Hi, we have an enquiry from an integrator who is fitting out one tomato greenhouse. The growers train the plants on wires 2.6 m up and want a self-propelled lifting trolley: one worker steps on at the end, drives along the row and goes up to work at chest height. It runs on the site's pipe rails, 48.6 mm pipe at 430 mm centres, which wander by up to 5 mm. The rails stand on posts under their outer halves with 30 mm clear below the pipe, and the integrator can anchor them to hold 1 kN upward each. Between rows it rolls over concrete.

It carries 100 kg and lifts the worker at least 900 mm, in 40 s or less. The step up is 550 mm at most. Keep it within 550 mm wide and 1,300 mm long with everything closed, and under 110 kg, because two people have to shove it about. It should do 20 m/min on the rail. Someone pulling 200 N on a wire, 1.1 m above the deck, in any direction and at full height, must not tip it. If it dies with a worker up there, a person on the ground must be able to bring him down. People stand beside it as it descends, so keep fingers out. It's wet in there. They already own 18 V slide-on tool packs, so run it on those.

We'd build two a year. I want parts and shop time under €7,000 each. We're a small fabrication shop with one welder and no money for moulds or dies, so plan around that.

## Design

**What the rails and the worker ask for**

The payload is 981 N. The hard case is the 200 N pull at full height. My deck ends up 1,476 mm above the wheels' lowest point and the rail's top lies 14 mm above it, so the pull has a lever of 2.56 m and overturns with 512 N m. The rail gauge gives the weight a lever of only 215 mm. That mismatch shapes the base, and the lift shapes the rest.

**Lifting 900 mm from a 550 mm step**

A scissor keeps the deck clear and can be made from sawn tube. With one stage rising from 9° to 54°, the arms would have to be 900/(sin 54° − sin 9°) = 1.4 m long, longer than the trolley may be. Going on to 70° cuts them to 1.15 m, but then the feet stand only 0.4 m apart under a 1.2 m deck.

Two stages of 770 mm arms give 2 × 770 × (sin 54.4° − sin 9.4°) = 1,000 mm. The supports are still 449 mm apart at the top, under a deck 972 mm long. Lowered, the tread is 477 mm above the concrete.

The worker can stand beyond the supports, so the rollers must also hold down. They are 35 mm sealed bearings in channels with a 35.6 mm gap.

**Pushing it up and keeping it there**

A hydraulic ram would need a pump and valves, and a leak would drip on the crop. I use a screw driven by a gear motor, between the lower and upper inner arms. It extends 206 mm for the full lift, and its worst leverage is at the top, where the deck rises 5.7 mm per millimetre of screw.

- Needed: worker and deck weigh 1.30 kN, and half of the arms and screw unit about 0.18 kN. 1.48 × 5.7 = 8.4 kN.
- Available: 20 N m on a Tr20 × 4 screw at a friction of 0.12 gives about 11 kN.
- Speed: 3,000 rpm through 30:1 is 100 rpm, or 6.7 mm/s, so the lift takes 31 s.

The lead angle is 4° and the friction angle 7°, so the load cannot turn the screw. The motor has a brake as well. Two taper roller bearings take the thrust. The bronze nut sees about 7 MPa on its thread's flanks. An unloaded second nut follows 2 mm behind it. When wear has closed that gap by 1 mm, a rod opens a switch and the deck can only go down.

**Arms and pivots**

The upper inner arms are bent most, where the short horns that take the screw's push are welded on. With the worker at the open end I estimate 0.5 kN m per arm, or 0.8 kN m if one side carries most of it. A 50 × 25 × 2.6 tube has a section modulus of about 4,400 mm³, so that is 180 MPa, and the arms are S355. Fatigue at the horns' welds has yet to be worked out.

The pivots are 16 mm pins in flanged, self-lubricating bronze bushes. At the screw's trunnions each pair of 14 mm bushes carries 4.2 kN, or 9 MPa. One welder cannot hold a frame to half a millimetre, so the sleeves are left long, then faced and reamed in line after welding. The frames then nest with about 0.5 mm a side.

**Not tipping off a 430 mm track**

Taken light, at 90 kg, and with the worker 100 mm off the middle, the weight resists 90 × 9.81 × 0.215 + 981 × 0.115 = 303 N m. Ballast alone would need a trolley of about 190 kg, and outriggers do not fit in 550 mm of width. So two hooks swing down under the anchored rails.

Sideways, one hook takes (512 − 303)/0.42, about 500 N. Its toe is 16 mm deep in 7.94 mm plate, with a lever of 37 mm: 55 MPa. Over the control end I estimate about 500 N on both hooks together, or about 900 N if the trolley starts moving at that moment. If the brakes close while it travels raised, they slow it four times as hard as it starts. That jolt must be calculated against the 1 kN that each rail holds.

The toes pass 3 mm under the pipe and end 6 mm short of its middle, so they clear the posts and the trolley travels hooked on. A spring plunger locks each hook. Its switch closes only when the pin has gone right through a hook that is down, and without both switches the deck neither rises nor travels raised.

**A handrail at 1.1 m**

The handrail's top stands 1.1 m above the deck, and each side has a middle rail halfway up. The battery case hangs on the front rail, with its buttons just above it.

A work platform's rail should stand 500 N. If one post took it alone, 952 mm out of its socket, 28 × 2.5 mm pipe would see 500 × 952/1,174 = 405 MPa, and S355 yields at 355. The posts therefore have a 3.5 mm wall: 500 × 952/1,473 = 323 MPa. Lengthwise their bolt holes weaken them, but two posts share the load: 250 × 987/980 = 252 MPa. The rails are held at both ends and need only 2 mm, which saves weight.

**Driving on pipe and on concrete**

Each wheel has two 110 mm flanges for the floor and a groove of 82 mm root diameter for the pipe. A 6 mm flat in the groove lets each rail stray 3 mm either way.

The travel motor gives 8 N m at 150 rpm. A 10 to 16 tooth chain turns that into about 12 N m after losses and 94 rpm, which is about 290 N and 24 m/min on the rail. Starting 206 kg at 0.5 m/s² takes 103 N, plus about 40 N of rolling resistance. Brakes of 8 N m on both axles stop it at about 2 m/s².

The axles are 20 mm C45 in pillow blocks, 75 mm inside the wheel's middle. Even the whole laden weight on one wheel gives 2,020 × 75/785 = 193 MPa. That is static; as the axles turn, their 18 mm shoulders and keyways need a fatigue calculation too.

**Making two a year**

Tube is sawn and drilled in jigs. Plates are laser cut, the guards are made on a turret punch, and pins and wheels are turned. The battery case, control box and covers would be mouldings in quantity. With no mould money they are sintered from nylon powder, which lets one piece hold bosses, hinges and a snap catch. Motors, bearings, chain, brakes, switches and glands are bought.

**Power, cables and a dead battery**

One 18 V, 6 Ah pack feeds both drives. A full lift draws about 13 A for 31 s, or 2 Wh, so a 108 Wh pack is good for some 50 lifts if it did nothing else. The stop button cuts the contactor by one contact and the control supply by the other.

The cables run down beside the front posts in conduits and follow the scissor arms, with loops at the rear knee and the foot. Glands, gaskets and drains deal with the wet.

A box at the rear holds a spare pack and a hold-to-run switch. A person on the ground lowers the deck with it, and it needs nothing on the deck.

**Assembly and service**

Weld, face, ream and coat each frame. Hang the axles and travel drive, then the hooks and the electrics on the floor plate. Build the screw unit on the bench and pin it in with the lower frames, then add the upper frames, the base's guards, the deck, handrail and controls. For service, a screw goes in behind one roller and props the raised deck. The nut gap is read through a plugged hole.

**Check against the brief**

- Payload 100 kg: met by calculation, 8.4 kN needed against 11 kN. To be load tested.
- Lift 900 mm: met, 1,000 mm. That puts a wire 2.6 m up about 1.1 m above the deck, at chest height.
- Lift in 40 s: met on paper, 31 s. To be tested laden.
- Step 550 mm: met, 477 mm from the concrete. On the rails it is about 542 mm above whatever lies 30 mm below the pipe.
- Width 550 mm and length 1,300 mm: met, 500 and about 1,152 mm.
- Mass 110 kg: estimated at 106 kg (deck 33, scissor and screw unit 37, base 36), to be weighed. The parts named below that the model still lacks must keep within the other 4 kg.
- 20 m/min: met on paper with the deck down, 24 m/min. With the deck raised the controller holds it to 9 m/min.
- Rails wandering 5 mm: met, 6 mm over a pair of wheels.
- Concrete between rows: to be tested. It rolls on its flanges, but nothing steers it, so it has to be skidded round, and the rear brake clears the floor by only 8 mm. The buyer must say whether skidding will do; else it needs a turning foot. With the power off, two people also shove against both brakes, 2 × 8/0.055 = 290 N, so these need a quick hand release.
- 200 N pull at full height: met by calculation at standstill and on starting, open for braking, and only with both hooks down on anchored rails. The switches cannot tell anchored rails from loose ones, so every rail it runs on must first be anchored and pull-tested to 1 kN. Lowered on the rails without hooks it is about break-even, 312 against 303 N m, so the hooks should stay down there too. A switch that senses the pipe under the boarding end must block travel until they are. With that end off the pipe, the trolley can still drive on or off the row with its hooks up. If they are still down, the switch must stop it there, because half a metre further on they would hit the concrete. Its place by the pipe, clear of the floor, its own core in the base cable and its input on the control board have to be worked out.
- Rescue from the ground: provided for a dead pack or dead controls, to be tested. It works through the lift motor, so a failed motor is not covered. For that, a way to reach its hand-wind socket and free its brake from the ground has to be found.
- Fingers: missed in part. Guards close the base's sides and ends. The lower front one has no holes, because the arm ends pass closer behind it than the 5 mm that ISO 13857 asks for behind 5 mm holes. Its top is folded forward under the upper one, where a hand could otherwise come up from below. The deck sounds as it comes down, stops about 150 mm up for 3 s and wants a fresh press. The raised scissor above the guards is still open to a hand, and a hand under the trolley can reach the arms' feet behind the lower front guard. It can also reach up between the front cross tube and the floor plate, where the inner arms come down to 4 mm above that tube. The scissor needs a bellows up to the deck, and the feet a sheet underneath, for which the travel motor's lead has to find another way. The sheet must go on to the floor plate, and its shape round the travel motor has to be worked out. The bellows must lie outside the guards, where the wheels stand 62 mm further out than the deck's skirts, because the lowered deck's sockets leave only 30 mm above the side guards. Its fold has to be worked out, and it must unhook for service.
- Wet: sealed parts and drains, to be tested. The two gear motors are specified without a sealing class and must be ordered sealed or be covered.
- 18 V packs: met in voltage, and a lift's 13 A is within the 20 A fuse. The fit is open: rails and contacts differ by make, so the buyer must name his and both docks must match.
- €7,000: not costed. Sawn tube, bought drives and printed housings serve it. Parts and shop time must be priced before release.

Two weak spots lie outside the targets. The boarding end is open between its posts. It needs a self-closing gate, and the gate's hinges, its stop and its swing over a narrow deck with a worker on it have to be worked out. The deck's sides and front have no toe boards, so a foot can slip over the edge and a tool can fall on someone beside the trolley. They need boards 100 mm high between the post sockets.

The model that follows doesn't have the gate, the toe boards, the bellows, the sheet under the arms' feet, the pipe switch, the brakes' quick hand release or a way to lower the deck with a failed lift motor yet. It can't be released without them, nor until fatigue and the braking jolt are calculated and the controller is programmed for the interlocks, speeds and stops above.

design.py (build123d, millimetres) builds the pieces and their assembly, and ends with product, the parts list, where each made piece names the folder of its shop programs. Its other words: bodies: what moves as one, the first standing still; joins: how the copies of a body hold; joints: a tree, each at 0 in the pose drawn; stops: copies that meet at the end of a range; loops: pins that close a linkage; couples: gears, screws, belts and cables; followers: pushed along until they touch; rolls: how it runs on the floor; cables: drawn only; order: each copy with the way it comes from, and how far; show: about six seconds of the product at work; along: threaded on before the wire is fixed; limbs: a latch, tab or flap that bends as part of its piece; carries: the load of its use; yearly: how many are made in a year; spec: the ratings, loads, sizes and flows of such a product; drives: what moves each axis; tools: tool points with their payload; tolerances: datums, sizes and fits that matter, by piece. Part 1 of 6:

FILE: design.py
"""Self-propelled lifting trolley for high-wire tomatoes: x across the rails, y along them, controls toward -y."""
import math

from build123d import *


# ---- Stock
T_THIN, T_BRACKET, T_CHANNEL, T_CLAMP, T_PLATE, T_HOOK, T_PAD = 1.52, 2.28, 3.04, 4.76, 6.35, 7.94, 12.7
T_GUARD = T_THIN
WALL, TUBE_R = 2, 3  # wall and corner of the steel tubes
CLEAR = {4: 4.5, 5: 5.5, 6: 6.6, 8: 9, 12: 13}  # clearance holes
RIVET_HOLE, PILOT_42, PILOT_29 = 4.1, 3.3, 2.3
COATED_RIVET_HOLE = 4.3  # 4.1 once the powder is on
SLIP = 0.04  # a sliding shaft is this much under its bore
EDGE = 0.5  # lead-in chamfer
EDGE_BREAK = 0.3  # round the sheets that a hand meets, and on the outside of the guards' holes; it is left out of their models

# ---- Running gear
AXLE_Y, GAUGE = 410, 430
WHEEL_D, WHEEL_W, TREAD_D = 110, 70, 82
SCAFFOLD_D = 48.6  # the rails are scaffold pipe, JIS G 3444
GROOVE_R, GROOVE_FLAT = 26, 6
WHEEL_BORE, WHEEL_RECESS_D, WHEEL_RECESS = 18, 76, 13
AXLE_D, AXLE_Z = 20, WHEEL_D / 2
WHEEL_X, WHEEL_SHIM = (GAUGE - WHEEL_W) / 2, 1  # inner face; a shim ring lies between it and the axle's shoulder
AXLE_SHOULDER, AXLE_END = WHEEL_X - WHEEL_SHIM, WHEEL_X + WHEEL_W - WHEEL_RECESS + 0.3  # the end washer is clamped on the axle, not on the wheel
AXLE_TAP = 20
KEYS = {6: (3.5, 2.8), 5: (3, 2.3)}  # DIN 6885: depth in the shaft and in the hub
WHEEL_KEY_X, WHEEL_KEY_L, SPROCKET_KEY_L, MOTOR_KEY_L = 208, 32, 20, 16
BLOCK_X, BLOCK_H, BLOCK_BOLTS, BLOCK_FOOT = 140, 33.3, 95, 14  # UCP204
PAD_X, PAD_L = 120, 136

# ---- Brake of the rear axle
AXLE_BRAKE_X, AXLE_BRAKE_D, AXLE_BRAKE_L, AXLE_BRAKE_PCD, AXLE_BRAKE_TAP = 33, 94, 30, 76, 13
BRAKE_HUB = (36, 40, 35)  # across, long, and its set screw from the plate

# ---- Travel drive
CHAIN_X, CHAIN_PITCH, CHAIN_ROLLER, CHAIN_LINKS = 45, 12.7, 8.51, 40  # 08B-1
AXLE_TEETH, MOTOR_TEETH, TOOTH_W = 16, 10, 7.2
SPROCKET_KEY_X = 54
MOTOR_X, MOTOR_Z = 23, 70
FLANGE, FLANGE_T, FLANGE_PITCH = 70, 8, 56  # square flange of both gear motors
PILOT_D, PILOT_H, SHAFT_D, SHAFT_L, SHAFT_KEY_Z = 44, 2, 14, 26, 16
SPIGOT_D = PILOT_D - 0.01  # a location fit, which keeps the lift motor in line with its screw
GEARHEAD_D, GEARHEAD_L, MOTOR_D = 62, 52, 66
TRAVEL_MOTOR_L, LIFT_MOTOR_L, BRAKE_D, BRAKE_L = 88, 105, 56, 30
TENSION = 6  # length of the motor's slots
COVER_W, COVER_X, COVER_WALL, COVER_NOSE, COVER_TAIL = 26, 32, 2, 44, 33  # chain case, split at the axle; its radii round the two sprockets
COVER_TAB, COVER_TAB_T, COVER_SCREWS = 58, 4, (66, 81)
TRAY_SCREWS, TRAY_EAR, TRAY_OPEN_X = [(63, -33), (63, 80)], 3, 36
TAIL_SCREW, TAIL_BOSS, TAIL_SEAT = 45, (13, 13), 6  # holds the tray to the motor plate: behind the motor; its boss; under its head

# ---- Base frame
RAIL_H, RAIL_W, BASE_X, BASE_FRONT, BASE_END = 40, 25, 176, -393, 488
RAIL_Z = AXLE_Z + BLOCK_H + T_PAD
RAIL_TOP, RAIL_MID, RAIL_IN = RAIL_Z + RAIL_H, RAIL_Z + RAIL_H / 2, BASE_X - RAIL_W
ROLLER_D, ROLLER_W, ROLLER_BORE, ROLLER_X = 35, 11, 15, 155  # 6202-2RS
CHANNEL_L, CHANNEL_END, CHANNEL_GAP = 355, 412, ROLLER_D + 0.6
LUG_REACH, LUG_R, LUG_FACE, LUG_LAP = 50, 22, 28, 20
LUG_DROP = T_CHANNEL + ROLLER_D / 2  # from a frame's face to its pivots
SENSOR_X, SENSOR_Z, SENSOR_TIP, SENSOR_L = 106, 114, 146.5, 45
SENSOR_PLATE, SENSOR_SLOT = (60, 46), (32, 12.5)
SENSOR_LEAD, CLOSING_LEAD = 11, 6  # a switch sees the roller's sleeve 11 ahead, and its slot sets it 10 either way; the closing switch sees it over the lowest 150 of the lift
BOTTOM_Y, BOTTOM_TIP, BOTTOM_SHELF, BOTTOM_BRACKET = -230, 234, 205, (118, 161, 30)  # the bottom switch faces an outer arm; its bracket's two ends and width
LOCK_D, LOCK_L, LOCK_Y, LOCK_BOSS, LOCK_NUT = 12, 40, 118, (22, 12), 6  # a screw that goes in behind a roller and props the raised deck
LOCK_TIP, LOCK_Z = BASE_X - T_CHANNEL + 0.5, RAIL_TOP + T_CHANNEL + CHANNEL_GAP / 2  # parked
LOCK_WINDOW = 40  # in the guard; the channel and the rail close it from behind
LOCK_TRAVEL = LOCK_TIP + LOCK_L - BASE_X - LOCK_BOSS[1] - LOCK_NUT

# ---- Rail hooks: swung down, their toes run under the anchored rails and keep the raised trolley from tipping
HOOK_X, HOOK_Y, HOOK_Z, HOOK_SWING = 158, -40, 74, 90  # the pivots; degrees from stowed to down
HOOK_W, HOOK_EAR, HOOK_THROAT, HOOK_HEEL = 28, 50, 8, 16  # the shank; radii of the ear that the lock pin rides on, and inside and outside the toe
TOE_H, TOE_SHORT, TOE_GAP = 16, 6, 3  # a toe ends short of the rail's middle, so that it passes the rail's posts; its gap under the rail
TOE_REACH, TOE_DOWN = GAUGE / 2 - TOE_SHORT - HOOK_X, HOOK_Z - AXLE_Z + TREAD_D / 2 + SCAFFOLD_D + TOE_GAP
HOOK_PIN_HOLE, HOOK_LOCK_HOLE, HOOK_LOCK_AT, HOOK_DETENT = 12.2, 10.2, 36, 4  # the lock pin passes through a hook that is down, and enters a blind hole in one that is stowed
HOOK_GAP, HOOK_PLAY = 9, 1  # between the two beams; between a hook and its stop
BEAM_END, BEAM_LOW, BEAM_SPAN, BEAM_R = 2 * (BASE_X - HOOK_X), 22, 72, 10  # width and lower edge of a beam's ends; lower edge between them
STOP_Z = HOOK_Z + HOOK_W / 2 + HOOK_PLAY
HOOK_OVER = round(math.degrees(math.acos(HOOK_W / 2 / math.hypot(BEAM_END / 2, STOP_Z - HOOK_Z)) - math.atan2(BEAM_END / 2, STOP_Z - HOOK_Z)), 1)  # from each locked place to the stop

# ---- Floor, under the base rails; it carries the electrics
FLOOR_X, FLOOR_Y, FLOOR_R = 163, (-150, 338), 6
FLOOR_NOTCH, FLOOR_SLOT, FLOOR_BEAM = (84, 150), (20, 70, 19), (30, 36)  # for the lift motor; under the top switch, and how far ahead of it; round the hook beams
FLOOR_GLANDS = [(-104, -66), (30, 48)]  # for the leads of the hook locks
CLIP_X, LEAD_CLIPS = 138, (20, 290)
TILT_AT, TILT_SIZE, TILT_FEET = (0, 80), (36, 36, 20), [(-24, 0), (24, 0)]
RESISTOR_AT, RESISTOR_SIZE, RESISTOR_FEET = (68, 195), (40, 135, 20), [(0, -75), (0, 75)]  # the floor is its heat sink

# ---- Junction box, on the floor
JUNCTION_AT, JUNCTION_SIZE, JUNCTION_LID, JUNCTION_GLAND_UP = (0, -43), (130, 94, 42), 15, 21
JUNCTION_FEET, JUNCTION_SCREWS = [(-45, 26), (30, 30)], [(x * 58, y * 40) for x in (-1, 1) for y in (-1, 1)]
JUNCTION_FRONT, JUNCTION_END = (-32, -3, 20, 40), (20, 0, -20)  # travel motor, base cable, nut and bottom switches; top and closing switches, rear brake
JUNCTION_NEAR, JUNCTION_REAR = -20, (TILT_AT[0], FLOOR_GLANDS[1][0])  # near hook lock; tilt switch, far hook lock
TERMINALS, TERMINAL_PITCH, TERMINAL_STRIP, TERMINAL_FEET = 14, 6, (95, 16.5, 13), (-44.5, 44.5)  # a pole for each core of the base cable and each link between switches in series, and a spare

# ---- Rescue box, on the rear cross tube
RESCUE_W, RESCUE_D, RESCUE_H = 236, 68, 86
BAY_W, BAY_D, BAY_HOOD = 102, 100, 24  # holds the spare pack, and reaches out through the guard
RESCUE_SCREWS = [(x * 110, z) for x in (-1, 1) for z in (19, 78)]
RESCUE_SWITCH, RESCUE_GLANDS = (-83, 49), [(-98, -47), (-66, -47)]
BREAKER_AT, RESCUE_BLOCK_AT, RESCUE_BLOCK_FEET = (68, 50), (93, RESCUE_H / 2), (-30, 30)
RESCUE_LEADS, RESCUE_SOUNDER = [(81, -40), (105, -40)], (-20, 49)  # glands for the resistor and the end switch; in the far wall
END_SWITCH_Y, END_SWITCH_BODY, END_SWITCH_NECK = -180, (18, 50, 28), 20  # ends a rescue descent; it faces the same arm as the bottom switch
PLUNGER_D, PLUNGER_OUT, PLUNGER_RANGE = 8, 12, [-1.5, 4]  # with the deck down it is pressed 1.5; it opens at 0.5
BAY_SLOT, BAY_SLOT_AT = (56, 9), (-31, 12)  # for the pack's leads

# ---- Scissor
LIFT = 1000
ARM, ARM_H, ARM_W, ARM_OVER, ARM_LOW = 770, 50, 25, 22, 9.4  # pin to pin; section; ends; degrees when lowered
ARM_WALL = 2.6
FOOT_Y, FOOT_Z = -358, RAIL_TOP + LUG_DROP
INNER_X, OUTER_X = 100, 133.5
PIN_D, SLEEVE_D, SLEEVE_L = 16, 25, 31
SLEEVE_SPARE = 2  # on each end until the frame is welded; then milled off, to size from the frame's middle plane
HORN_CAP, HORN_DRAIN = (ARM_H - 2, ARM_W - 2), 8
BUSH_D, BUSH_L, BUSH_FLANGE, BUSH_T = 20, 14, 26, 2
PIN_HEX, PIN_HEAD, PIN_THREAD, PIN_PLAY = 22, 5, 19, 0.5
PIN_GRIP = OUTER_X - INNER_X + SLEEVE_L + BUSH_T + PIN_PLAY
LONG_SLEEVE_L = OUTER_X - INNER_X + SLEEVE_L
INNER_TIES, OUTER_TIE = (110, ARM - 80), 50  # cross tubes along the arms
TRUNNION_AT, HORN_AT, HORN_UP = 455, 205, 75
SIN, COS = math.sin(math.radians(ARM_LOW)), math.cos(math.radians(ARM_LOW))
ARM_HIGH = math.degrees(math.asin(SIN + LIFT / (2 * ARM)))
KNEE_Z, TOP_Z = FOOT_Z + ARM * SIN, FOOT_Z + 2 * ARM * SIN
ROLLER_Y, ROLLER_HIGH_Y = FOOT_Y + ARM * COS, FOOT_Y + ARM * math.cos(math.radians(ARM_HIGH))


def screw_span(angle):
    """From the trunnion on the lower inner arms to the horns on the upper ones."""
    along = Vector(0, HORN_AT - TRUNNION_AT, HORN_UP).rotate(Axis.X, angle)
    return along + Vector(0, 0, ARM * math.sin(math.radians(angle)))


CLOSED = screw_span(ARM_LOW).length
STROKE = screw_span(ARM_HIGH).length - CLOSED  # 206 at the screw gives 1,000 at the deck
OVERRUN = 1.5  # of the screw, from each limit switch to its hard stop; it runs on 0.4

# ---- Screw unit, along its axis from the trunnion
SCREW_D, LEAD, SCREW_TIP = 20, 4, 280  # Tr20 x 4
CREST_GAP, FLANK_PLAY = 0.25, 0.2  # DIN 103, 7H/7e; the play comes off the screw's pitch diameter
COLLAR_D, COLLAR, JOURNAL_D, JOURNAL_END, LOCK_THREAD_END, SCREW_TAIL = 26, (4, 9), 17, -26, -39, -60
THRUST_D, THRUST_T, THRUST_WEB, THRUST_WEB_D = 40, 13.25, 6, 34  # 30203
THRUST_TOP = COLLAR[0] - THRUST_T
THRUST_LOW = THRUST_TOP - THRUST_WEB
YOKE_X = INNER_X - SLEEVE_L / 2 - BUSH_T - 0.5
YOKE_LOW, YOKE_TOP, YOKE_END_W, YOKE_FLAT, YOKE_STOP, YOKE_TAP = -30, 26, 40, 42, 12.5, 17
DOWEL_L, DOWEL_IN, DOWEL_LOCK_X, DOWEL_GROOVE, DOWEL_TAP = 60, 26, 65, (12, 6.5), 14
MOTOR_FACE, SPACER_BORE, WINDOW, WINDOW_R = -88, 36, (32, 40), 6
WINDOW_GUARD, WINDOW_SCREWS, WINDOW_TAP = (54, 50), (-20.5, 20.5), 12
COUPLING_HEX, COUPLING, COUPLING_SCREWS = 27, (-84, -40), (-73, -50)
SCREW_KEY_Z = -50
NUT_D, BACKUP_L, NUT_FLANGE, NUT_SPIGOT_D, NUT_SPIGOT_L, NUT_PCD = 43.5, 16, 12, 28, 30, 33
WEAR_GAP = 2  # between the two nuts when new; the lift nut is changed at 1
FEELER_D, FEELER_L, FEELER_AT, FEELER_IN = 2, 288, (0, -12), 10  # a rod from the backup nut to a switch in the push head
FEELER_SEAT, FEELER_WAY, FEELER_GUIDE = 2.1, 2.3, 3
NUT_SWITCH_D, NUT_SWITCH_L, NUT_SWITCH_TIP, NUT_SWITCH_TAP, NUT_SWITCH_BORE = 8, 30, 4, 16, 24
COIL_R, COIL_PITCH, COIL_TURNS = 45, 36, 3  # of that switch's lead
BACKUP_Z = YOKE_STOP + OVERRUN
NUT_Z = BACKUP_Z + BACKUP_L + WEAR_GAP
ROD_D, ROD_BORE, ROD_Z, ROD_LOCK, HEAD = 35, 27, NUT_Z + NUT_FLANGE, 15, 40
ROD_L = CLOSED - HEAD / 2 - ROD_Z
ROD_LEAD_IN, ROD_LEAD_ANGLE, ROD_BLEND, ROD_SINK = 3, 15, 5, 3.6  # a cone at each end leads the wiper on, ISO 3601-2; the two holes that it passes are countersunk
TUBE_D, TUBE_BORE, TUBE_PILOT, TUBE_THREAD = 50, 44, 4, 13
TUBE_Z = YOKE_TOP - TUBE_PILOT
CAP_D, CAP_THREAD, CAP_ROOM, CAP_OUT = 58, 12, 24, 18
CAP_Z, CAP_IN = ROD_Z + STROKE + OVERRUN, CAP_ROOM + CAP_THREAD
TUBE_L = CAP_Z - CAP_ROOM - TUBE_Z
GREASE_GROOVE, GREASE_WAY, GREASE_ANGLE, SIGHT_D, SIGHT_ANGLE = (40, 4), 3, 60, 10, 120
WIPER_CORD, WIPER_Z, WIPER_GROOVE = 2.5, 13, (39.4, 3.15)

# ---- Deck
POST_X, POST_Y, DECK_TUBE = 170, 470, 32
FRAME_Z = TOP_Z + LUG_DROP
FRAME_TOP, FRAME_MID = FRAME_Z + DECK_TUBE, FRAME_Z + DECK_TUBE / 2
DECK_IN, DECK_X, DECK_END = POST_X - DECK_TUBE / 2, POST_X + DECK_TUBE / 2, POST_Y + DECK_TUBE / 2
SOCKET_Z, SOCKET_TOP, SOCKET_WALL, SOCKET_BOLTS = 390, 613, 1.6, (416, 505, 578)  # the bolts draw the walls 0.4 in, onto the post
GUSSET, GUSSET_TOE = (50, 62), 4
BOARD_W, BOARD_L, BOARD_T, BOARD_NOTCH = 356, 956, 9, (26, 26)
DECK_SCREWS = [(x * 166, y) for x in (-1, 1) for y in (-385, 0, 385)]
DECK_Z = FRAME_TOP + BOARD_T + T_THIN
TREAD, TREAD_H, TREAD_PITCH, TREAD_COUNT = (20, 4), 1.2, 28, (11, 33)

# ---- Guards
PERF_D, PERF_PITCH = 5, (12, 10.4)
SKIRT, SKIRT_RIVETS = (293, 463), (-445, 0, 445)
GUARD_LOW, GUARD_STEP, GUARD_TOP, GUARD_GAP = 103, 228, 388, 4
SIDE_TOP = 360  # behind the skirt and at the rear; a finger keeps 25 under the loaded sockets
FLAP_X, FLAP_T, FLAP_LAP = DECK_IN - 25, 1.5, 15  # under the front sockets the end guard's corners are rubber, in its own colour
STRIP, STRIP_T, STRIP_HOLE, STRIP_END = 20, 2, 12, 15
LEDGE, LEDGE_HOLE = 15, 9  # narrow, so that the scissor's pins pass it
RAIL_RIVETS, LEDGE_RIVETS, LEDGE_L = (-330, -90, 150, 330), (-420, 0, 420), 900
UPPER_RIVETS = (GUARD_STEP + STRIP_END, SIDE_TOP - STRIP_END + 5)
LOWER_RIVETS = (RAIL_TOP + STRIP_END, GUARD_STEP - 28)  # room for the rivet gun under the lower end guard's fold

# ---- Handrail
PIPE_D, PIPE_WALL, POST_WALL, POST_Z, POST_TOP = 28, 2, 3.5, 392, 1615  # one post alone must stand 500 N at the top rail
HANDRAIL_Z, MID_RAIL_Z = 1565, 1015
COPE = 6  # depth of a rail's saddle
BAR_W, BAR_T, BAR_Z = 30, 3, (1083, 1171)
PIPE_FACE = -POST_Y - PIPE_D / 2
BAR_FACE = PIPE_FACE - BAR_T

# ---- Battery case
SHELL, PANEL = 3, 2  # walls; the lid's top
CASE_W, CASE_D, CASE_R, CASE_Y = 180, 118, 14, -567
CASE_Z, CASE_SEAM, CASE_TOP, LID_OVER = 1425, 1520, 1591, 1
CASE_H, LID_H = CASE_SEAM - CASE_Z, CASE_TOP - CASE_SEAM
CASE_BOSSES = [(x, z) for x in (-55, 55) for z in (1447, 1503)]
CASE_RIBS = (22, 40, 60)
TONGUE_T, TONGUE_H, TONGUE_GAP = 1.6, 4, 0.4  # sheds spray at the seams of case and box
HINGE_PAD = (40, 3, 30)
HINGE_RAMP = (34, 4, 14, 32)  # under each hinge: wide, proud, from and to below the seam
CATCH_Y, CATCH_W, CATCH_T, CATCH_OFF, CATCH_ROOT, CATCH_END = 30, 24, 2.5, 0.8, 28, -24  # a strap on the lid's far side snaps over a lug
CATCH_LUG, CATCH_LUG_Z, CATCH_PLAY, CATCH_FREE = (12, 4, 8), -12, 0.3, 4.5  # wide, proud, high; its underside; degrees to free it
CASE_DRAINS = [(-30, -10), (40, 24), (40, -46)]
SEAL_T, SEAL_GAP = 0.6, 0.5  # silicone under the rims of switch and display, free and squeezed
HINGE_X, HINGE_OUT, HINGE_DOWN, KNUCKLE_W, HINGE_PIN_L, LID_OPEN = 62, 5, 5, 14, 24, 100
HINGE_Y, HINGE_Z = CASE_Y - CASE_D / 2 - HINGE_OUT, CASE_SEAM - HINGE_DOWN
BRACKET_W, BRACKET_NECK, BRACKET_Z, BRACKET_BOLTS = 252, 170, (1433, 1549, 1577), (-60, 60)
WING_Z, WING_H = 1465, 50  # the bracket reaches the far post behind the case
BRACKET_FACE = PIPE_FACE - T_BRACKET
BUTTONS = [(x, 34) for x in (-20, 8, 36, 64)]  # forward, reverse, up, down
STOP_AT, MAIN_AT, LAMP_AT, METER_AT = (34, 55), (6, -28), (-26, -28), (52, -12)
PLUG_AT, PLUG, PLUG_SCREWS = (-10, 6), (30, 12, 14), (-22, 22)  # socket of the control lead, under the lid
ROCKER_CUT, METER_CUT = (19.4, 13), (45.5, 26.5)
DOCK_X, DOCK_W, DOCK_T, DOCK_H, DOCK_SCREWS = 0, 76, 16, 84, (-20, 20)
BLADE, BLADE_X, BLADE_Z, CONTACT_TAB = (1, 4, 20), 15, 6, 29
PACK = (75, 62, 113)  # slide-on 18 V tool pack
RELAY_AT, FUSE_AT, RETURN_AT = (-64, -22), (64, 0), (-4, -38)
HOOD_AT, HOOD_D, HOOD_H, HOOD_SCREWS = (-46, 20), 64, 44, (-24, 24)
BOOT_X, BOOT_Z, BOOT_D, BOOT_SCREWS = -117, (1447, 1516), 34, (1480, 1503)
LEAD_OUT, POWER_OUT = (-67, 1475), (-56, 20)  # the leads leave the case's back and floor here
CUP_D, CUP_Z, CUP_OFF, CUP_TURN, CUP_BANDS = (64, 78), (1273, 1374), 58, 38, (1295, 1357)
BAND_W, BAND_T, SADDLE = 12, 0.7, 4

# ---- Control box
BOX_W, BOX_H, BOX_R, BOX_X, BOX_BASE, BOX_COVER = 120, 108, 6, -52, 31, 44
BOX_Z = sum(BAR_Z) / 2
BOX_MOUNTS = [(x, z - BOX_Z) for x in (-43, 43) for z in BAR_Z]
BOX_SCREWS = [(x * 54, y * 48) for x in (-1, 1) for y in (-1, 1)]
BOX_WINDOW, PANE_LAP, PANE_T = (64, 66), 6, 2
GASKET_T, GASKET_GAP = 1.5, 1  # foam in the box's seam, free and squeezed
CABLE_D, LEAD_D, SENSOR_LEAD_D = 9, 5, 4  # power cables, the control lead, the switches' leads
GLAND_D, LEAD_GLAND_D, GLAND_PLAY, GLAND_Y, GLAND_UP = 16, 12, 0.4, (-18, 20), 16
GLAND_SIZES = {GLAND_D: (19, 18, CABLE_D), LEAD_GLAND_D: (15, 15, LEAD_D)}  # across flats, length, cable
BOX_GLANDS = [(-1, GLAND_Y[0], GLAND_D), (1, GLAND_Y[0], GLAND_D), (1, GLAND_Y[1], GLAND_D), (-1, GLAND_Y[1], LEAD_GLAND_D)]  # lift, power, base, buttons
PCB, PCB_T, PCB_UP = (76, 98), 1.6, 10
PCB_HOLES = [(x * 33, y * 44) for x in (-1, 1) for y in (-1, 1)]
BRAKE_PLUG, SOUNDER, SOUND_UP = (-22.8, -42.5), (21.5, -39), 20  # J7; BZ1, and its holes in the underside of the box

# ---- Conduits
CONDUIT_D, CONDUIT_BORE, CONDUIT_BEND = 22, 19, 30
CLIP_T, CLIP_W, CLIP_REACH = 1, 15, 20
ON_BAR, ON_DECK = BAR_FACE - CLIP_T - CONDUIT_D / 2, -DECK_END - CLIP_T - CONDUIT_D / 2
GAP_Z = (GUARD_TOP + FRAME_Z) / 2
NEAR_X, FAR_X, NEAR_CLIP_X = -149, 143, -112
NEAR_WAY = [(NEAR_X, ON_BAR, 1192), (NEAR_X, ON_BAR, 1055), (-142, -480, 980), (-141, -480, 640), (-138, ON_DECK, 550), (NEAR_CLIP_X, ON_DECK, 480), (NEAR_CLIP_X, ON_DECK, GAP_Z), (-70, -452, GAP_Z)]
FAR_WAY = [(FAR_X, ON_BAR, 1147), (FAR_X, ON_BAR, 1050), (122, -494, 900), (120, -494, 630), (FAR_X, ON_DECK, 500), (FAR_X, ON_DECK, GAP_Z - 2), (40, ON_DECK, GAP_Z + 12), (-40, -492, GAP_Z), (-40, -445, GAP_Z)]
SHRINK_D, SHRINK_BORE, SHRINK_CUFF, SHRINK_NECK = 16, 13, 12, 8  # black sleeves close the tops of both conduits
BOOT_Y = BRACKET_FACE - BOOT_D / 2
NEAR_SLEEVE = [(BOOT_X, BOOT_Y, 1455), (BOOT_X, BOOT_Y, 1431), (NEAR_X, ON_BAR, 1387), (NEAR_X, ON_BAR, NEAR_WAY[0][2] + SHRINK_NECK)]
FAR_SLEEVE = [(FAR_X, ON_BAR, 1205), (FAR_X, ON_BAR, FAR_WAY[0][2] + SHRINK_NECK)]
CLIPS = [(NEAR_X, BAR_FACE, BAR_Z[0], 1), (FAR_X, BAR_FACE, BAR_Z[0], -1), (NEAR_CLIP_X, -DECK_END, FRAME_MID, 1), (FAR_X, -DECK_END, FRAME_MID, -1)]

UP = (Align.CENTER, Align.CENTER, Align.MIN)
DOWN = (Align.CENTER, Align.CENTER, Align.MAX)
SIDES = (-1, 1)
FLANGE_HOLES = [(x * FLANGE_PITCH / 2, y * FLANGE_PITCH / 2) for x in SIDES for y in SIDES]
CROSS_Y = FOOT_Y + LUG_REACH  # front face of the base's front cross tube


def at(point, way=(0, 0, 1), x=None):
    """A place whose z points along way."""
    return Plane(origin=point, x_dir=x, z_dir=way).location


def chain_centres():
    r1, r2 = (CHAIN_PITCH / 2 / math.sin(math.pi / n) for n in (AXLE_TEETH, MOTOR_TEETH))
    c = 170
    for _ in range(20):
        a = math.asin((r1 - r2) / c)
        c = (CHAIN_LINKS - AXLE_TEETH * (0.5 + a / math.pi) - MOTOR_TEETH * (0.5 - a / math.pi)) * CHAIN_PITCH / 2 / math.cos(a)
    return r1, r2, a, c


CHAIN_R1, CHAIN_R2, CHAIN_LEAN, CHAIN_C = chain_centres()
CHAIN_RISE = math.degrees(math.asin((MOTOR_Z - AXLE_Z) / CHAIN_C))
MOTOR_Y = -AXLE_Y + CHAIN_C * math.cos(math.radians(CHAIN_RISE))


# ======================================================================== Sawn sections
def box_tube(w, h, start, end, holes=(), wall=WALL):
    """Along x, w wide in y and h high in z. holes: (x, d, side), and z if off the middle; side "z" goes through both walls, the others through one."""
    with BuildPart() as tube:
        with BuildSketch(Plane.YZ.offset(start)):
            RectangleRounded(w, h, TUBE_R)
            RectangleRounded(w - 2 * wall, h - 2 * wall, TUBE_R - wall, mode=Mode.SUBTRACT)
        extrude(amount=end - start)
        for x, d, side, z in [(*hole, 0)[:4] for hole in holes]:
            with Locations(at((x, 0, z), {"z": (0, 0, 1), "+z": (0, 0, 1), "-z": (0, 0, -1), "+y": (0, 1, 0), "-y": (0, -1, 0)}[side])):
                Cylinder(d / 2, 2 * max(w, h), align=UP if side != "z" else Align.CENTER, mode=Mode.SUBTRACT)
    return tube.part


ARM_HOLES = [(x, SLEEVE_D, "z") for x in (0, ARM / 2, ARM)]
TUBES = {  # section, from, to, holes
    "base_rail": (RAIL_H, RAIL_W, BASE_FRONT, BASE_END, [(y, RIVET_HOLE, "+z") for y in RAIL_RIVETS]),
    "front_cross_tube": (RAIL_H, RAIL_W, -RAIL_IN, RAIL_IN, [(x, PILOT_42, "-y") for x in COVER_SCREWS]),
    "rear_cross_tube": (RAIL_H, RAIL_W, -RAIL_IN, RAIL_IN, []),
    "arm": (ARM_H, ARM_W, -ARM_OVER, ARM + ARM_OVER, ARM_HOLES, ARM_WALL),
    "trunnion_arm": (ARM_H, ARM_W, -ARM_OVER, ARM + ARM_OVER, ARM_HOLES + [(TRUNNION_AT, SLEEVE_D, "z")], ARM_WALL),
    "horn": (ARM_H, ARM_W, ARM_H / 2, HORN_UP + ARM_OVER, [(HORN_UP, SLEEVE_D, "z"), (ARM_H / 2, HORN_DRAIN, "+y")], ARM_WALL),  # it drains at its lowest edge, where the thrust presses it on the arm
    "inner_cross_tube": (RAIL_H, RAIL_W, ARM_W / 2 - INNER_X, INNER_X - ARM_W / 2, []),
    "outer_cross_tube": (RAIL_H, RAIL_W, ARM_W / 2 - OUTER_X, OUTER_X - ARM_W / 2, []),
    "deck_side_tube": (DECK_TUBE, DECK_TUBE, DECK_TUBE / 2 - POST_Y, POST_Y - DECK_TUBE / 2, [(y, RIVET_HOLE, "+z") for y in SKIRT_RIVETS] + [(y, PILOT_42, "+y", x - POST_X) for x, y in DECK_SCREWS if x > 0]),
    "deck_cross_tube": (DECK_TUBE, DECK_TUBE, -DECK_IN, DECK_IN, []),
    "deck_front_tube": (DECK_TUBE, DECK_TUBE, -DECK_IN, DECK_IN, [(x + side * CLIP_REACH, PILOT_42, "+z") for x, y, z, side in CLIPS[2:]]),
    "post_socket": (DECK_TUBE, DECK_TUBE, SOCKET_Z, SOCKET_TOP, [(z, CLEAR[6], "z") for z in SOCKET_BOLTS], SOCKET_WALL),
}


def make_base_rail():
    return box_tube(*TUBES["base_rail"])


def make_front_cross_tube():
    return box_tube(*TUBES["front_cross_tube"])


def make_rear_cross_tube():
    return box_tube(*TUBES["rear_cross_tube"])


def make_arm():
    return box_tube(*TUBES["arm"])


def make_trunnion_arm():
    return box_tube(*TUBES["trunnion_arm"])


def make_horn():
    return box_tube(*TUBES["horn"])


def make_inner_cross_tube():
    return box_tube(*TUBES["inner_cross_tube"])


def make_outer_cross_tube():
    return box_tube(*TUBES["outer_cross_tube"])


def make_deck_side_tube():
    return box_tube(*TUBES["deck_side_tube"])


def make_deck_cross_tube():
    return box_tube(*TUBES["deck_cross_tube"])


def make_deck_front_tube():
    return box_tube(*TUBES["deck_front_tube"])


def make_post_socket():
    return box_tube(*TUBES["post_socket"])


def pipe(start, end, holes, saddles=(), notches=(), wall=PIPE_WALL):
    """Handrail pipe along x, with bolt holes along z, saddles for the posts along y, and notches where another rail comes from -z."""
    with BuildPart() as tube:
        with BuildSketch(Plane.YZ.offset(start)):
            Circle(PIPE_D / 2)
            Circle(PIPE_D / 2 - wall, mode=Mode.SUBTRACT)
        extrude(amount=end - start)
        for x in holes:
            with Locations((x, 0, 0)):
                Cylinder(CLEAR[6] / 2, 2 * PIPE_D, mode=Mode.SUBTRACT)
        for x in saddles:
            with Locations(at((x, 0, 0), (0, 1, 0))):
                Cylinder(PIPE_D / 2, 2 * PIPE_D, mode=Mode.SUBTRACT)
        for x in notches:
            with Locations((x, 0, 0)):
                Cylinder(PIPE_D / 2, PIPE_D, align=DOWN, mode=Mode.SUBTRACT)
    return tube.part


RAIL_SHORT = COPE + 1  # a rail ends this far from the post's axis
PIPES = {
    "rear_post": (POST_Z, POST_TOP, SOCKET_BOLTS, (), (), POST_WALL),
    "front_post": (POST_Z, POST_TOP, SOCKET_BOLTS + BAR_Z, (), (), POST_WALL),
    "bracket_post": (POST_Z, POST_TOP, SOCKET_BOLTS + BAR_Z + (WING_Z,), (), (), POST_WALL),
    "top_rail": (RAIL_SHORT - POST_Y, POST_Y - RAIL_SHORT, (), (-POST_Y, POST_Y)),
    "cross_rail": (RAIL_SHORT - POST_X, POST_X - RAIL_SHORT, BRACKET_BOLTS, (-POST_X, POST_X), (-POST_X, POST_X)),
}


def make_rear_post():
    return pipe(*PIPES["rear_post"])


def make_front_post():
    return pipe(*PIPES["front_post"])


def make_bracket_post():
    return pipe(*PIPES["bracket_post"])


def make_top_rail():
    return pipe(*PIPES["top_rail"])


def make_cross_rail():
    return pipe(*PIPES["cross_rail"])


def angle_strip(start, end, in_y_leg, in_z_leg, leg=STRIP, gauge=STRIP_HOLE):
    """Aluminium angle along x, its corner on the axis."""
    with BuildPart() as strip:
        with BuildSketch(Plane.YZ.offset(start)):
            Polygon((0, 0), (leg, 0), (leg, STRIP_T), (STRIP_T, STRIP_T), (STRIP_T, leg), (0, leg), align=None)
        extrude(amount=end - start)
        with Locations(*[at((x, gauge, 0)) for x in in_y_leg], *[at((x, 0, gauge), (0, 1, 0)) for x in in_z_leg]):
            Cylinder(RIVET_HOLE / 2, 3 * STRIP_T, mode=Mode.SUBTRACT)
    return strip.part


STRIPS = {
    "upper_corner_strip": (GUARD_STEP, SIDE_TOP, UPPER_RIVETS, UPPER_RIVETS),
    "lower_corner_strip": (RAIL_TOP, GUARD_STEP, LOWER_RIVETS, LOWER_RIVETS),
    "rear_corner_strip": (RAIL_TOP, SIDE_TOP, LOWER_RIVETS + UPPER_RIVETS, LOWER_RIVETS + UPPER_RIVETS),
    "edge_strip": (-LEDGE_L / 2, LEDGE_L / 2, (), LEDGE_RIVETS, LEDGE, LEDGE_HOLE),  # stiffens the tall guard's top
}


def make_upper_corner_strip():
    return angle_strip(*STRIPS["upper_corner_strip"])


def make_lower_corner_strip():
    return angle_strip(*STRIPS["lower_corner_strip"])


def make_rear_corner_strip():
    return angle_strip(*STRIPS["rear_corner_strip"])


def make_edge_strip():
    return angle_strip(*STRIPS["edge_strip"])


BAR_END = POST_X + PIPE_D / 2
BAR_HOLES = [(x * POST_X, CLEAR[6]) for x in SIDES] + [(BOX_X + x, CLEAR[4]) for x, y in BOX_MOUNTS[::2]] + [(x + side * CLIP_REACH, CLEAR[4]) for x, y, z, side in CLIPS[:2]]


def make_box_bar():
    with BuildPart() as bar:
        Box(2 * BAR_END, BAR_W, BAR_T)
        for x, d in BAR_HOLES:
            with Locations((x, 0, 0)):
                Cylinder(d / 2, BAR_T, mode=Mode.SUBTRACT)
    return bar.part


# ======================================================================== Plate and sheet
PAD_HOLES = [(BLOCK_X, y * BLOCK_BOLTS / 2) for y in SIDES]


def make_bearing_pad():
    with BuildPart() as pad:
        with BuildSketch():
            with Locations(((PAD_X + BASE_X) / 2, 0)):
                RectangleRounded(BASE_X - PAD_X, PAD_L, 6)
            with Locations(*PAD_HOLES):
                Circle(10 / 2, mode=Mode.SUBTRACT)  # M10 for the pillow block
        extrude(amount=T_PAD)
    return pad.part


def make_pivot_lug():
    """The notch sits on the edge of a cross tube."""
    with BuildPart() as lug:
        with BuildSketch():
            Circle(LUG_R)
            with Locations((LUG_REACH - 5, 5 - LUG_DROP - LUG_FACE), (LUG_REACH + LUG_LAP - 5, 8 - LUG_DROP), (LUG_REACH + LUG_LAP - 5, -LUG_DROP - 5)):
                Circle(5)
            make_hull()
            with Locations((LUG_REACH, -LUG_DROP)):
                Rectangle(2 * LUG_LAP, 2 * LUG_FACE, align=(Align.MIN, Align.MAX), mode=Mode.SUBTRACT)
            Circle(SLEEVE_D / 2, mode=Mode.SUBTRACT)
        extrude(amount=T_PLATE / 2, both=True)
    return lug.part


def make_motor_plate():
    """About the motor's axis; it is welded to the back of the front cross tube, and its slots tension the chain."""
    front, rear, top = CROSS_Y + RAIL_W - MOTOR_Y, TAIL_SCREW + 8, RAIL_TOP - TUBE_R - MOTOR_Z
    with BuildPart() as plate:
        with BuildSketch() as face:
            Polygon((front, -FLANGE / 2 - 4), (rear, -FLANGE / 2 - 4), (rear, FLANGE / 2 + 4), (front + 20, top), (front, top), align=None)
            fillet(face.vertices().group_by(Axis.X)[-1], 6)
            SlotCenterToCenter(TENSION, PILOT_D + 1, mode=Mode.SUBTRACT)
            with Locations(*FLANGE_HOLES):
                SlotCenterToCenter(TENSION, CLEAR[6] + 0.4, mode=Mode.SUBTRACT)
        extrude(amount=T_PLATE)
        with Locations((TAIL_SCREW, 0, T_PLATE)):
            Hole(4 / 2)
    return plate.part


def make_motor_clamp():
    """The travel motor's screws come from its own side into this plate, so the chain is tensioned without taking it off."""
    with BuildPart() as plate:
        with BuildSketch():
            RectangleRounded(FLANGE - 2, FLANGE - 2, 6)
            Circle(PILOT_D / 2, mode=Mode.SUBTRACT)
        extrude(amount=T_CLAMP)
        with Locations(*[(x, y, T_CLAMP) for x, y in FLANGE_HOLES]):
            Hole(6 / 2)
    return plate.part


BRAKE_HOLES = [(AXLE_BRAKE_PCD / 2 * math.cos(math.radians(a)), AXLE_BRAKE_PCD / 2 * math.sin(math.radians(a))) for a in (90, 210, 330)]


def make_brake_plate():
    """About the rear axle, which enters its fork from below; it is welded to the front of the rear cross tube."""
    with BuildPart() as plate:
        with BuildSketch():
            Circle(AXLE_BRAKE_D / 2)
            with Locations((BASE_END - RAIL_W - AXLE_Y, 0)):
                Rectangle(BASE_END - RAIL_W - AXLE_Y, RAIL_TOP - TUBE_R - AXLE_Z, align=(Align.MAX, Align.MIN))
            SlotCenterPoint((0, -AXLE_BRAKE_D / 2), (0, 0), AXLE_D + 4, mode=Mode.SUBTRACT)
            with Locations(*BRAKE_HOLES):
                Circle(7.5 / 2, mode=Mode.SUBTRACT)  # wide, so that the brake centres on the axle
        extrude(amount=T_PLATE)
    return plate.part


FLOOR_SCREWS = ([(s * (CLIP_X - CLIP_REACH), y) for s in SIDES for y in LEAD_CLIPS]
                + [(x + u, y + v) for (x, y), feet in ((JUNCTION_AT, JUNCTION_FEET), (TILT_AT, TILT_FEET), (RESISTOR_AT, RESISTOR_FEET)) for u, v in feet])


def make_floor_plate():
    """Stitch welded under both base rails; it drains at its open ends."""
    (front, rear), (slot_w, slot_l, ahead) = FLOOR_Y, FLOOR_SLOT
    with BuildPart() as plate:
        with BuildSketch() as face:
            with Locations((0, rear)):
                Rectangle(2 * FLOOR_X, rear - front, align=(Align.CENTER, Align.MAX))
                Rectangle(*FLOOR_NOTCH, align=(Align.CENTER, Align.MAX), mode=Mode.SUBTRACT)
            with Locations(*[(s * FLOOR_X, HOOK_Y) for s in SIDES]):
                Rectangle(*FLOOR_BEAM, mode=Mode.SUBTRACT)
            fillet(face.vertices(), FLOOR_R)
            with Locations((SENSOR_X, ROLLER_HIGH_Y - SENSOR_LEAD - ahead)):
                SlotOverall(slot_l, slot_w, rotation=90, mode=Mode.SUBTRACT)
            with Locations(*FLOOR_SCREWS):
                Circle(CLEAR[4] / 2, mode=Mode.SUBTRACT)
            with Locations(*FLOOR_GLANDS):
                Circle((LEAD_GLAND_D + GLAND_PLAY) / 2, mode=Mode.SUBTRACT)
        extrude(amount=T_THIN)
    return plate.part


def hook_beam_outline():
    inner, low = BASE_X - BEAM_END, STOP_Z + HOOK_GAP
    with BuildSketch() as face:
        Polygon((0, BEAM_SPAN), (inner, BEAM_SPAN), (inner, BEAM_LOW), (BASE_X, BEAM_LOW), (BASE_X, RAIL_Z), (RAIL_IN, RAIL_Z), (RAIL_IN, low), (0, low), align=None)
        mirror(about=Plane.YZ)
        fillet([v for v in face.vertices() if v.Y < low - 1], BEAM_R)
    return face.sketch


def make_hook_beam():
    """One of two, welded under the base rails; both hooks swing between them. Each takes one lock in its tapped end, and the pin of the other."""
    with BuildPart() as beam:
        extrude(hook_beam_outline(), amount=T_PLATE)
        with Locations(*[(s * HOOK_X, HOOK_Z, T_PLATE) for s in SIDES]):
            Hole(HOOK_PIN_HOLE / 2)
        for s, d in zip(SIDES, (INDEX_PLUNGER_D, HOOK_LOCK_HOLE)):
            with Locations((s * HOOK_X, HOOK_Z - HOOK_LOCK_AT, T_PLATE)):
                Hole(d / 2)
    return beam.part


def make_hook_stop():
    """Welded between the beams, over a hook's pivot; it ends the swing both ways."""
    with BuildPart() as block:
        Box(BEAM_END, HOOK_GAP, HOOK_GAP)
    return block.part


def hook_outline():
    """As it hangs, about its pivot, with x toward the rail."""
    r = HOOK_W / 2
    with BuildSketch() as face:
        Circle(HOOK_EAR)
        with Locations((0, r)):
            Rectangle(HOOK_EAR, 2 * HOOK_EAR, align=(Align.MIN, Align.MAX), mode=Mode.INTERSECT)
        Circle(r)
        Rectangle(HOOK_W, TOE_DOWN + TOE_H, align=(Align.CENTER, Align.MAX))
        with Locations((0, -TOE_DOWN)):
            Rectangle(TOE_REACH, TOE_H, align=(Align.MIN, Align.MAX))
        for corner, radius in (((r, -HOOK_EAR), HOOK_THROAT), ((r, -TOE_DOWN), HOOK_THROAT), ((-r, -TOE_DOWN - TOE_H), HOOK_HEEL), ((TOE_REACH, -TOE_DOWN), 2), ((TOE_REACH, -TOE_DOWN - TOE_H), 10), ((HOOK_EAR, r), 3)):
            fillet(face.vertices().sort_by_distance(corner)[0], radius)
    return face.sketch


def make_rail_hook():
    with BuildPart() as hook:
        extrude(hook_outline(), amount=T_HOOK)
        with Locations(at((0, 0, 0), (0, 0, -1))):
            Hole(HOOK_PIN_HOLE / 2)
        with Locations(at((0, -HOOK_LOCK_AT, 0), (0, 0, -1))):
            CounterSinkHole(HOOK_LOCK_HOLE / 2, HOOK_LOCK_HOLE / 2 + EDGE, counter_sink_angle=90)
        with Locations(at((HOOK_LOCK_AT, 0, 0), (0, 0, -1))):
            CounterSinkHole(HOOK_LOCK_HOLE / 2, HOOK_LOCK_HOLE / 2 + EDGE, HOOK_DETENT, 90)
    return hook.part


def make_horn_cap():
    with BuildPart() as cap:
        with BuildSketch():
            RectangleRounded(*HORN_CAP, TUBE_R - 1)
        extrude(amount=T_CHANNEL)
    return cap.part


def make_bottom_bracket():
    """Its shelf lies on z = 0, with the switch on the axis; its leg stands on the base rail."""
    (inner, outer, width), drop = [x - OUTER_X for x in BOTTOM_BRACKET[:2]] + [BOTTOM_BRACKET[2]], BOTTOM_SHELF - RAIL_TOP
    with BuildPart() as bracket:
        with BuildSketch(Plane.XZ) as side:
            Polygon((inner, 0), (outer - T_CHANNEL, 0), (outer - T_CHANNEL, -drop), (outer, -drop), (outer, T_CHANNEL), (inner, T_CHANNEL), align=None)
            for corner, r in (((outer - T_CHANNEL, 0), T_CHANNEL), ((outer, T_CHANNEL), 2 * T_CHANNEL)):
                fillet(side.vertices().sort_by_distance(corner)[0], r)
        extrude(amount=width / 2, both=True)
        Hole(SENSOR_SLOT[1] / 2)
    return bracket.part


def make_switch_bracket():
    with BuildPart() as plate:
        with BuildSketch() as face:
            with Locations((RAIL_IN - SENSOR_X, 0)):
                Rectangle(*SENSOR_PLATE, align=(Align.MAX, Align.CENTER))
            fillet(face.vertices().group_by(Axis.X)[0], 6)
            SlotOverall(*SENSOR_SLOT, rotation=90, mode=Mode.SUBTRACT)
        extrude(amount=T_CHANNEL)
    return plate.part


def make_gusset():
    with BuildPart() as gusset:
        with BuildSketch():
            Polygon((0, 0), (GUSSET[0], 0), (GUSSET[0], GUSSET_TOE), (GUSSET_TOE, GUSSET[1]), (0, GUSSET[1]), align=None)
        extrude(amount=T_CHANNEL / 2, both=True)
    return gusset.part


LOCK_AT = LOCK_Y - CHANNEL_END + CHANNEL_L / 2


def make_roller_channel():
    """Its web lies on z = 0, with a hole for the lock screw; a roller runs between the flanges."""
    with BuildPart() as channel:
        with BuildSketch(Plane.YZ):
            with Locations((0, RAIL_W)):
                RectangleRounded(CHANNEL_GAP + 2 * T_CHANNEL, 2 * RAIL_W, 2 * T_CHANNEL)
                RectangleRounded(CHANNEL_GAP, 2 * (RAIL_W - T_CHANNEL), T_CHANNEL, mode=Mode.SUBTRACT)
                Rectangle(2 * CHANNEL_GAP, 2 * RAIL_W, align=(Align.CENTER, Align.MIN), mode=Mode.SUBTRACT)
        extrude(amount=CHANNEL_L / 2, both=True)
        with Locations((LOCK_AT, 0, T_CHANNEL)):
            Hole(CLEAR[LOCK_D] / 2)
    return channel.part


def make_tube_flange():
    with BuildPart() as flange:
        with BuildSketch():
            RectangleRounded(FLANGE + 4, FLANGE + 4, 8)
            Circle(TUBE_D / 2 + 0.1, mode=Mode.SUBTRACT)
            with Locations(*FLANGE_HOLES):
                Circle(CLEAR[6] / 2, mode=Mode.SUBTRACT)
        extrude(amount=T_PLATE)
    return flange.part


def make_coupling_guard():
    with BuildPart() as plate:
        with BuildSketch():
            RectangleRounded(*WINDOW_GUARD, 5)
            with Locations(*[(x, 0) for x in WINDOW_SCREWS]):
                Circle(CLEAR[4] / 2, mode=Mode.SUBTRACT)
        extrude(amount=T_THIN)
    return plate.part


def make_case_bracket():
    low, shoulder, top = BRACKET_Z
    with BuildPart() as plate:
        with BuildSketch() as face:
            with Locations((0, low)):
                Rectangle(BRACKET_W, shoulder - low, align=(Align.CENTER, Align.MIN))
                Rectangle(BRACKET_NECK, top - low, align=(Align.CENTER, Align.MIN))
            with Locations((0, WING_Z)):
                Rectangle(BAR_END, WING_H, align=(Align.MIN, Align.CENTER))
            fillet(face.vertices(), 3)
            with Locations(*[(x, HANDRAIL_Z) for x in BRACKET_BOLTS], (POST_X, WING_Z)):
                Circle(CLEAR[6] / 2, mode=Mode.SUBTRACT)
            with Locations(*[(DOCK_X + x, CASE_Z + SHELL + DOCK_H / 2) for x in DOCK_SCREWS]):
                Circle(9 / 2, mode=Mode.SUBTRACT)  # for a key to the dock's screws
            with Locations(*CASE_BOSSES, *[(BOOT_X, z) for z in BOOT_SCREWS]):
                Circle(CLEAR[4] / 2, mode=Mode.SUBTRACT)
        extrude(amount=T_BRACKET)
    return plate.part


def deck_outline():
    with BuildSketch() as face:
        Rectangle(BOARD_W, BOARD_L)
        with GridLocations(BOARD_W, BOARD_L, 2, 2):
            Rectangle(2 * BOARD_NOTCH[0], 2 * BOARD_NOTCH[1], mode=Mode.SUBTRACT)  # round the sockets
        with Locations(*DECK_SCREWS):
            Circle(CLEAR[5] / 2, mode=Mode.SUBTRACT)
    return face.sketch


def make_deck_board():
    with BuildPart() as board:
        extrude(deck_outline(), amount=BOARD_T)
    return board.part


TREADS = [((i - (TREAD_COUNT[0] - 1) / 2) * TREAD_PITCH, (j - (TREAD_COUNT[1] - 1) / 2) * TREAD_PITCH, 45 if (i + j) % 2 else -45) for i in range(TREAD_COUNT[0]) for j in range(TREAD_COUNT[1])]


def make_tread_plate():
    with BuildPart(mode=Mode.PRIVATE) as rib:
        with BuildSketch():
            SlotOverall(TREAD[0] + 2 * TREAD_H, TREAD[1] + 2 * TREAD_H)
        extrude(amount=TREAD_H, taper=45)
    with BuildPart() as plate:
        extrude(deck_outline(), amount=T_THIN)
        with Locations(*[Pos(x, y, T_THIN) * Rot(0, 0, turn) for x, y, turn in TREADS]):
            add(rib.part)
        with Locations(*[Pos(x, y, 0) * Rot(0, 0, turn) for x, y, turn in TREADS]):
            add(rib.part, mode=Mode.SUBTRACT)
    return plate.part

def perforations(field):
    x, y, columns, rows = field
    return [(x + (i + j % 2 / 2) * PERF_PITCH[0], y + j * PERF_PITCH[1]) for j in range(rows) for i in range(columns)]


def field(x0, x1, y0, y1):
    """As many staggered holes as go between these limits, centred."""
    columns, rows = int((x1 - x0) / PERF_PITCH[0] + 0.5), int((y1 - y0) / PERF_PITCH[1]) + 1
    return ((x0 + x1 - (columns - 0.5) * PERF_PITCH[0]) / 2, (y0 + y1 - (rows - 1) * PERF_PITCH[1]) / 2, columns, rows)


def guard(corners, rivets, fields, others=()):
    """Perforated sheet with a plain border."""
    holes = [(p, COATED_RIVET_HOLE) for p in rivets] + [(p, PERF_D) for f in fields for p in perforations(f)] + list(others)
    with BuildPart() as sheet:
        extrude(Face(Wire.make_polygon(corners), [Wire.make_circle(d / 2, Plane(origin=p)) for p, d in holes]), amount=T_GUARD, dir=(0, 0, 1))
    return sheet.part


def oblong(x0, x1, y0, y1):
    return [(x0, y0), (x1, y0), (x1, y1), (x0, y1)]


END_X, SIDE_Y, END_RIVET_X, SIDE_RIVET_Y = BASE_X - GUARD_GAP, BASE_END - GUARD_GAP, BASE_X - STRIP_HOLE, BASE_END - STRIP_HOLE
SIDE_RIVETS = ([(y, RAIL_MID) for y in RAIL_RIVETS] + [(y, SIDE_TOP - LEDGE_HOLE) for y in LEDGE_RIVETS] + [(-SIDE_RIVET_Y, z) for z in UPPER_RIVETS]
               + [(BASE_FRONT + STRIP_HOLE, z) for z in LOWER_RIVETS] + [(SIDE_RIVET_Y, z) for z in LOWER_RIVETS + UPPER_RIVETS])
SIDE_OUTLINE = [(BASE_FRONT, GUARD_LOW), (SIDE_Y, GUARD_LOW), (SIDE_Y, SIDE_TOP), (-SIDE_Y, SIDE_TOP), (-SIDE_Y, GUARD_STEP), (BASE_FRONT, GUARD_STEP)]
SIDE_FIELD = field(10 - SIDE_RIVET_Y, SIDE_RIVET_Y - 10, GUARD_STEP + 8, SIDE_TOP - 20)
BAY_NOTCH = (BAY_W / 2 + 0.5, RAIL_TOP + RESCUE_H + 0.5)
CAM_SWITCH_PITCH, CAM_SWITCH_HOLE = 36, 10
CAM_SWITCH_SCREWS = [(x * CAM_SWITCH_PITCH / 2, y * CAM_SWITCH_PITCH / 2) for x in SIDES for y in SIDES]
RESCUE_HOLES = ([((x, RAIL_TOP + z), PERF_D) for x, z in RESCUE_SCREWS + [(RESCUE_SWITCH[0] + x, RESCUE_SWITCH[1] + y) for x, y in CAM_SWITCH_SCREWS]]
                + [((RESCUE_SWITCH[0], RAIL_TOP + RESCUE_SWITCH[1]), CAM_SWITCH_HOLE)])
END_OUTLINE = [(-END_X, GUARD_STEP), (END_X, GUARD_STEP), (END_X, SIDE_TOP), (FLAP_X, SIDE_TOP), (FLAP_X, GUARD_TOP), (-FLAP_X, GUARD_TOP), (-FLAP_X, SIDE_TOP), (-END_X, SIDE_TOP)]
END_FIELDS = [field(9 - END_RIVET_X, END_RIVET_X - 9, GUARD_STEP + 7, SIDE_TOP - 10), field(10 - FLAP_X, FLAP_X - 10, SIDE_TOP, GUARD_TOP - 7)]
GUARDS = {  # outline, rivets, fields of holes, other holes
    "upper_side_guard": (oblong(-DECK_END, DECK_END, *SKIRT), [(y, FRAME_MID) for y in SKIRT_RIVETS], [field(12 - DECK_END, DECK_END - 12, SKIRT[0] + 10, FRAME_MID - 9)]),
    "lower_side_guard": (SIDE_OUTLINE, SIDE_RIVETS, [field(BASE_FRONT + 22, SIDE_RIVET_Y - 10, RAIL_MID + 12, GUARD_STEP), SIDE_FIELD]),
    "far_side_guard": (SIDE_OUTLINE, SIDE_RIVETS, [field(*ends, RAIL_MID + 12, GUARD_STEP) for ends in ((BASE_FRONT + 22, LOCK_Y - 28), (LOCK_Y + 28, SIDE_RIVET_Y - 10))] + [SIDE_FIELD],
                       [((LOCK_Y, LOCK_Z - 4), LOCK_WINDOW)]),
    "end_guard": (END_OUTLINE, [(x * END_RIVET_X, z) for x in SIDES for z in UPPER_RIVETS], END_FIELDS),
    "lower_end_guard": (oblong(-END_X, END_X, GUARD_LOW, GUARD_STEP - 1), [(x * END_RIVET_X, z) for x in SIDES for z in LOWER_RIVETS], []),
    "rear_guard": ([(-END_X, GUARD_LOW), (-BAY_NOTCH[0], GUARD_LOW), (-BAY_NOTCH[0], BAY_NOTCH[1]), BAY_NOTCH, (BAY_NOTCH[0], GUARD_LOW), (END_X, GUARD_LOW), (END_X, SIDE_TOP), (-END_X, SIDE_TOP)],
                   [(x * END_RIVET_X, z) for x in SIDES for z in LOWER_RIVETS + UPPER_RIVETS], [field(9 - END_RIVET_X, END_RIVET_X - 9, GUARD_STEP + 14, SIDE_TOP - 7)], RESCUE_HOLES),
}


def make_upper_side_guard():
    return guard(*GUARDS["upper_side_guard"])


def make_lower_side_guard():
    return guard(*GUARDS["lower_side_guard"])


def make_far_side_guard():
    return guard(*GUARDS["far_side_guard"])


def make_rear_guard():
    return guard(*GUARDS["rear_guard"])


def make_end_guard():
    return guard(*GUARDS["end_guard"])


def make_corner_flap():
    """Glued behind the end guard, beside the corner strip; it folds away under a finger."""
    inner, low, strip = FLAP_X - FLAP_LAP, SIDE_TOP - FLAP_LAP, BASE_X - STRIP - 1
    with BuildPart() as flap:
        with BuildSketch():
            Polygon((inner, low), (strip, low), (strip, SIDE_TOP + 0.5), (END_X, SIDE_TOP + 0.5), (END_X, GUARD_TOP), (inner, GUARD_TOP), align=None)
        extrude(amount=FLAP_T / 2, both=True)
    return flap.part


def make_lower_end_guard():
    """Plain, since the arm ends pass close behind it; its top is folded forward and closes the gap under the end guard."""
    flat, top = guard(*GUARDS["lower_end_guard"]), GUARD_STEP - 1
    with BuildPart() as sheet:
        add(flat)
        with Locations((0, top, 0)):
            Box(2 * END_X, T_GUARD, BASE_END + BASE_FRONT, align=(Align.CENTER, Align.MAX, Align.MIN))
        for corner, r in (((0, top - T_GUARD, T_GUARD), T_GUARD), ((0, top, 0), 2 * T_GUARD)):
            fillet(sheet.edges().sort_by_distance(corner)[0], r)
    return sheet.part


def make_window_pane():
    with BuildPart() as pane:
        with BuildSketch():
            RectangleRounded(BOX_WINDOW[0] + 2 * PANE_LAP, BOX_WINDOW[1] + 2 * PANE_LAP, 3)
        extrude(amount=PANE_T)
    return pane.part


def make_box_gasket():
    with BuildPart() as gasket:
        with BuildSketch():
            RectangleRounded(BOX_W, BOX_H, BOX_R)
            RectangleRounded(BOX_W - 2 * SHELL, BOX_H - 2 * SHELL, BOX_R - SHELL, mode=Mode.SUBTRACT)
        extrude(amount=GASKET_T)
    return gasket.part


def make_control_board():
    with BuildPart() as board:
        with BuildSketch():
            Rectangle(*PCB)
            with Locations(*PCB_HOLES):
                Circle(3.2 / 2, mode=Mode.SUBTRACT)
        extrude(amount=PCB_T)
    return board.part


# ======================================================================== Turned and milled pieces
def turned(section):
    """A piece about z from its half section, (radius, z)."""
    with BuildPart() as piece:
        with BuildSketch(Plane.XZ):
            Polygon(*section, align=None)
        revolve(axis=Axis.Z)
    return piece.part


def sleeve(bore, length):
    with BuildPart() as tube:
        Cylinder(SLEEVE_D / 2, length)
        Cylinder(bore / 2, length, mode=Mode.SUBTRACT)
        chamfer(tube.edges().filter_by(GeomType.CIRCLE).group_by(SortBy.RADIUS)[0], EDGE)
    return tube.part


def make_bush_sleeve():
    return sleeve(BUSH_D, SLEEVE_L)


def make_pin_sleeve():
    return sleeve(PIN_D, SLEEVE_L)


def make_roller_sleeve():
    return sleeve(PIN_D, LONG_SLEEVE_L)
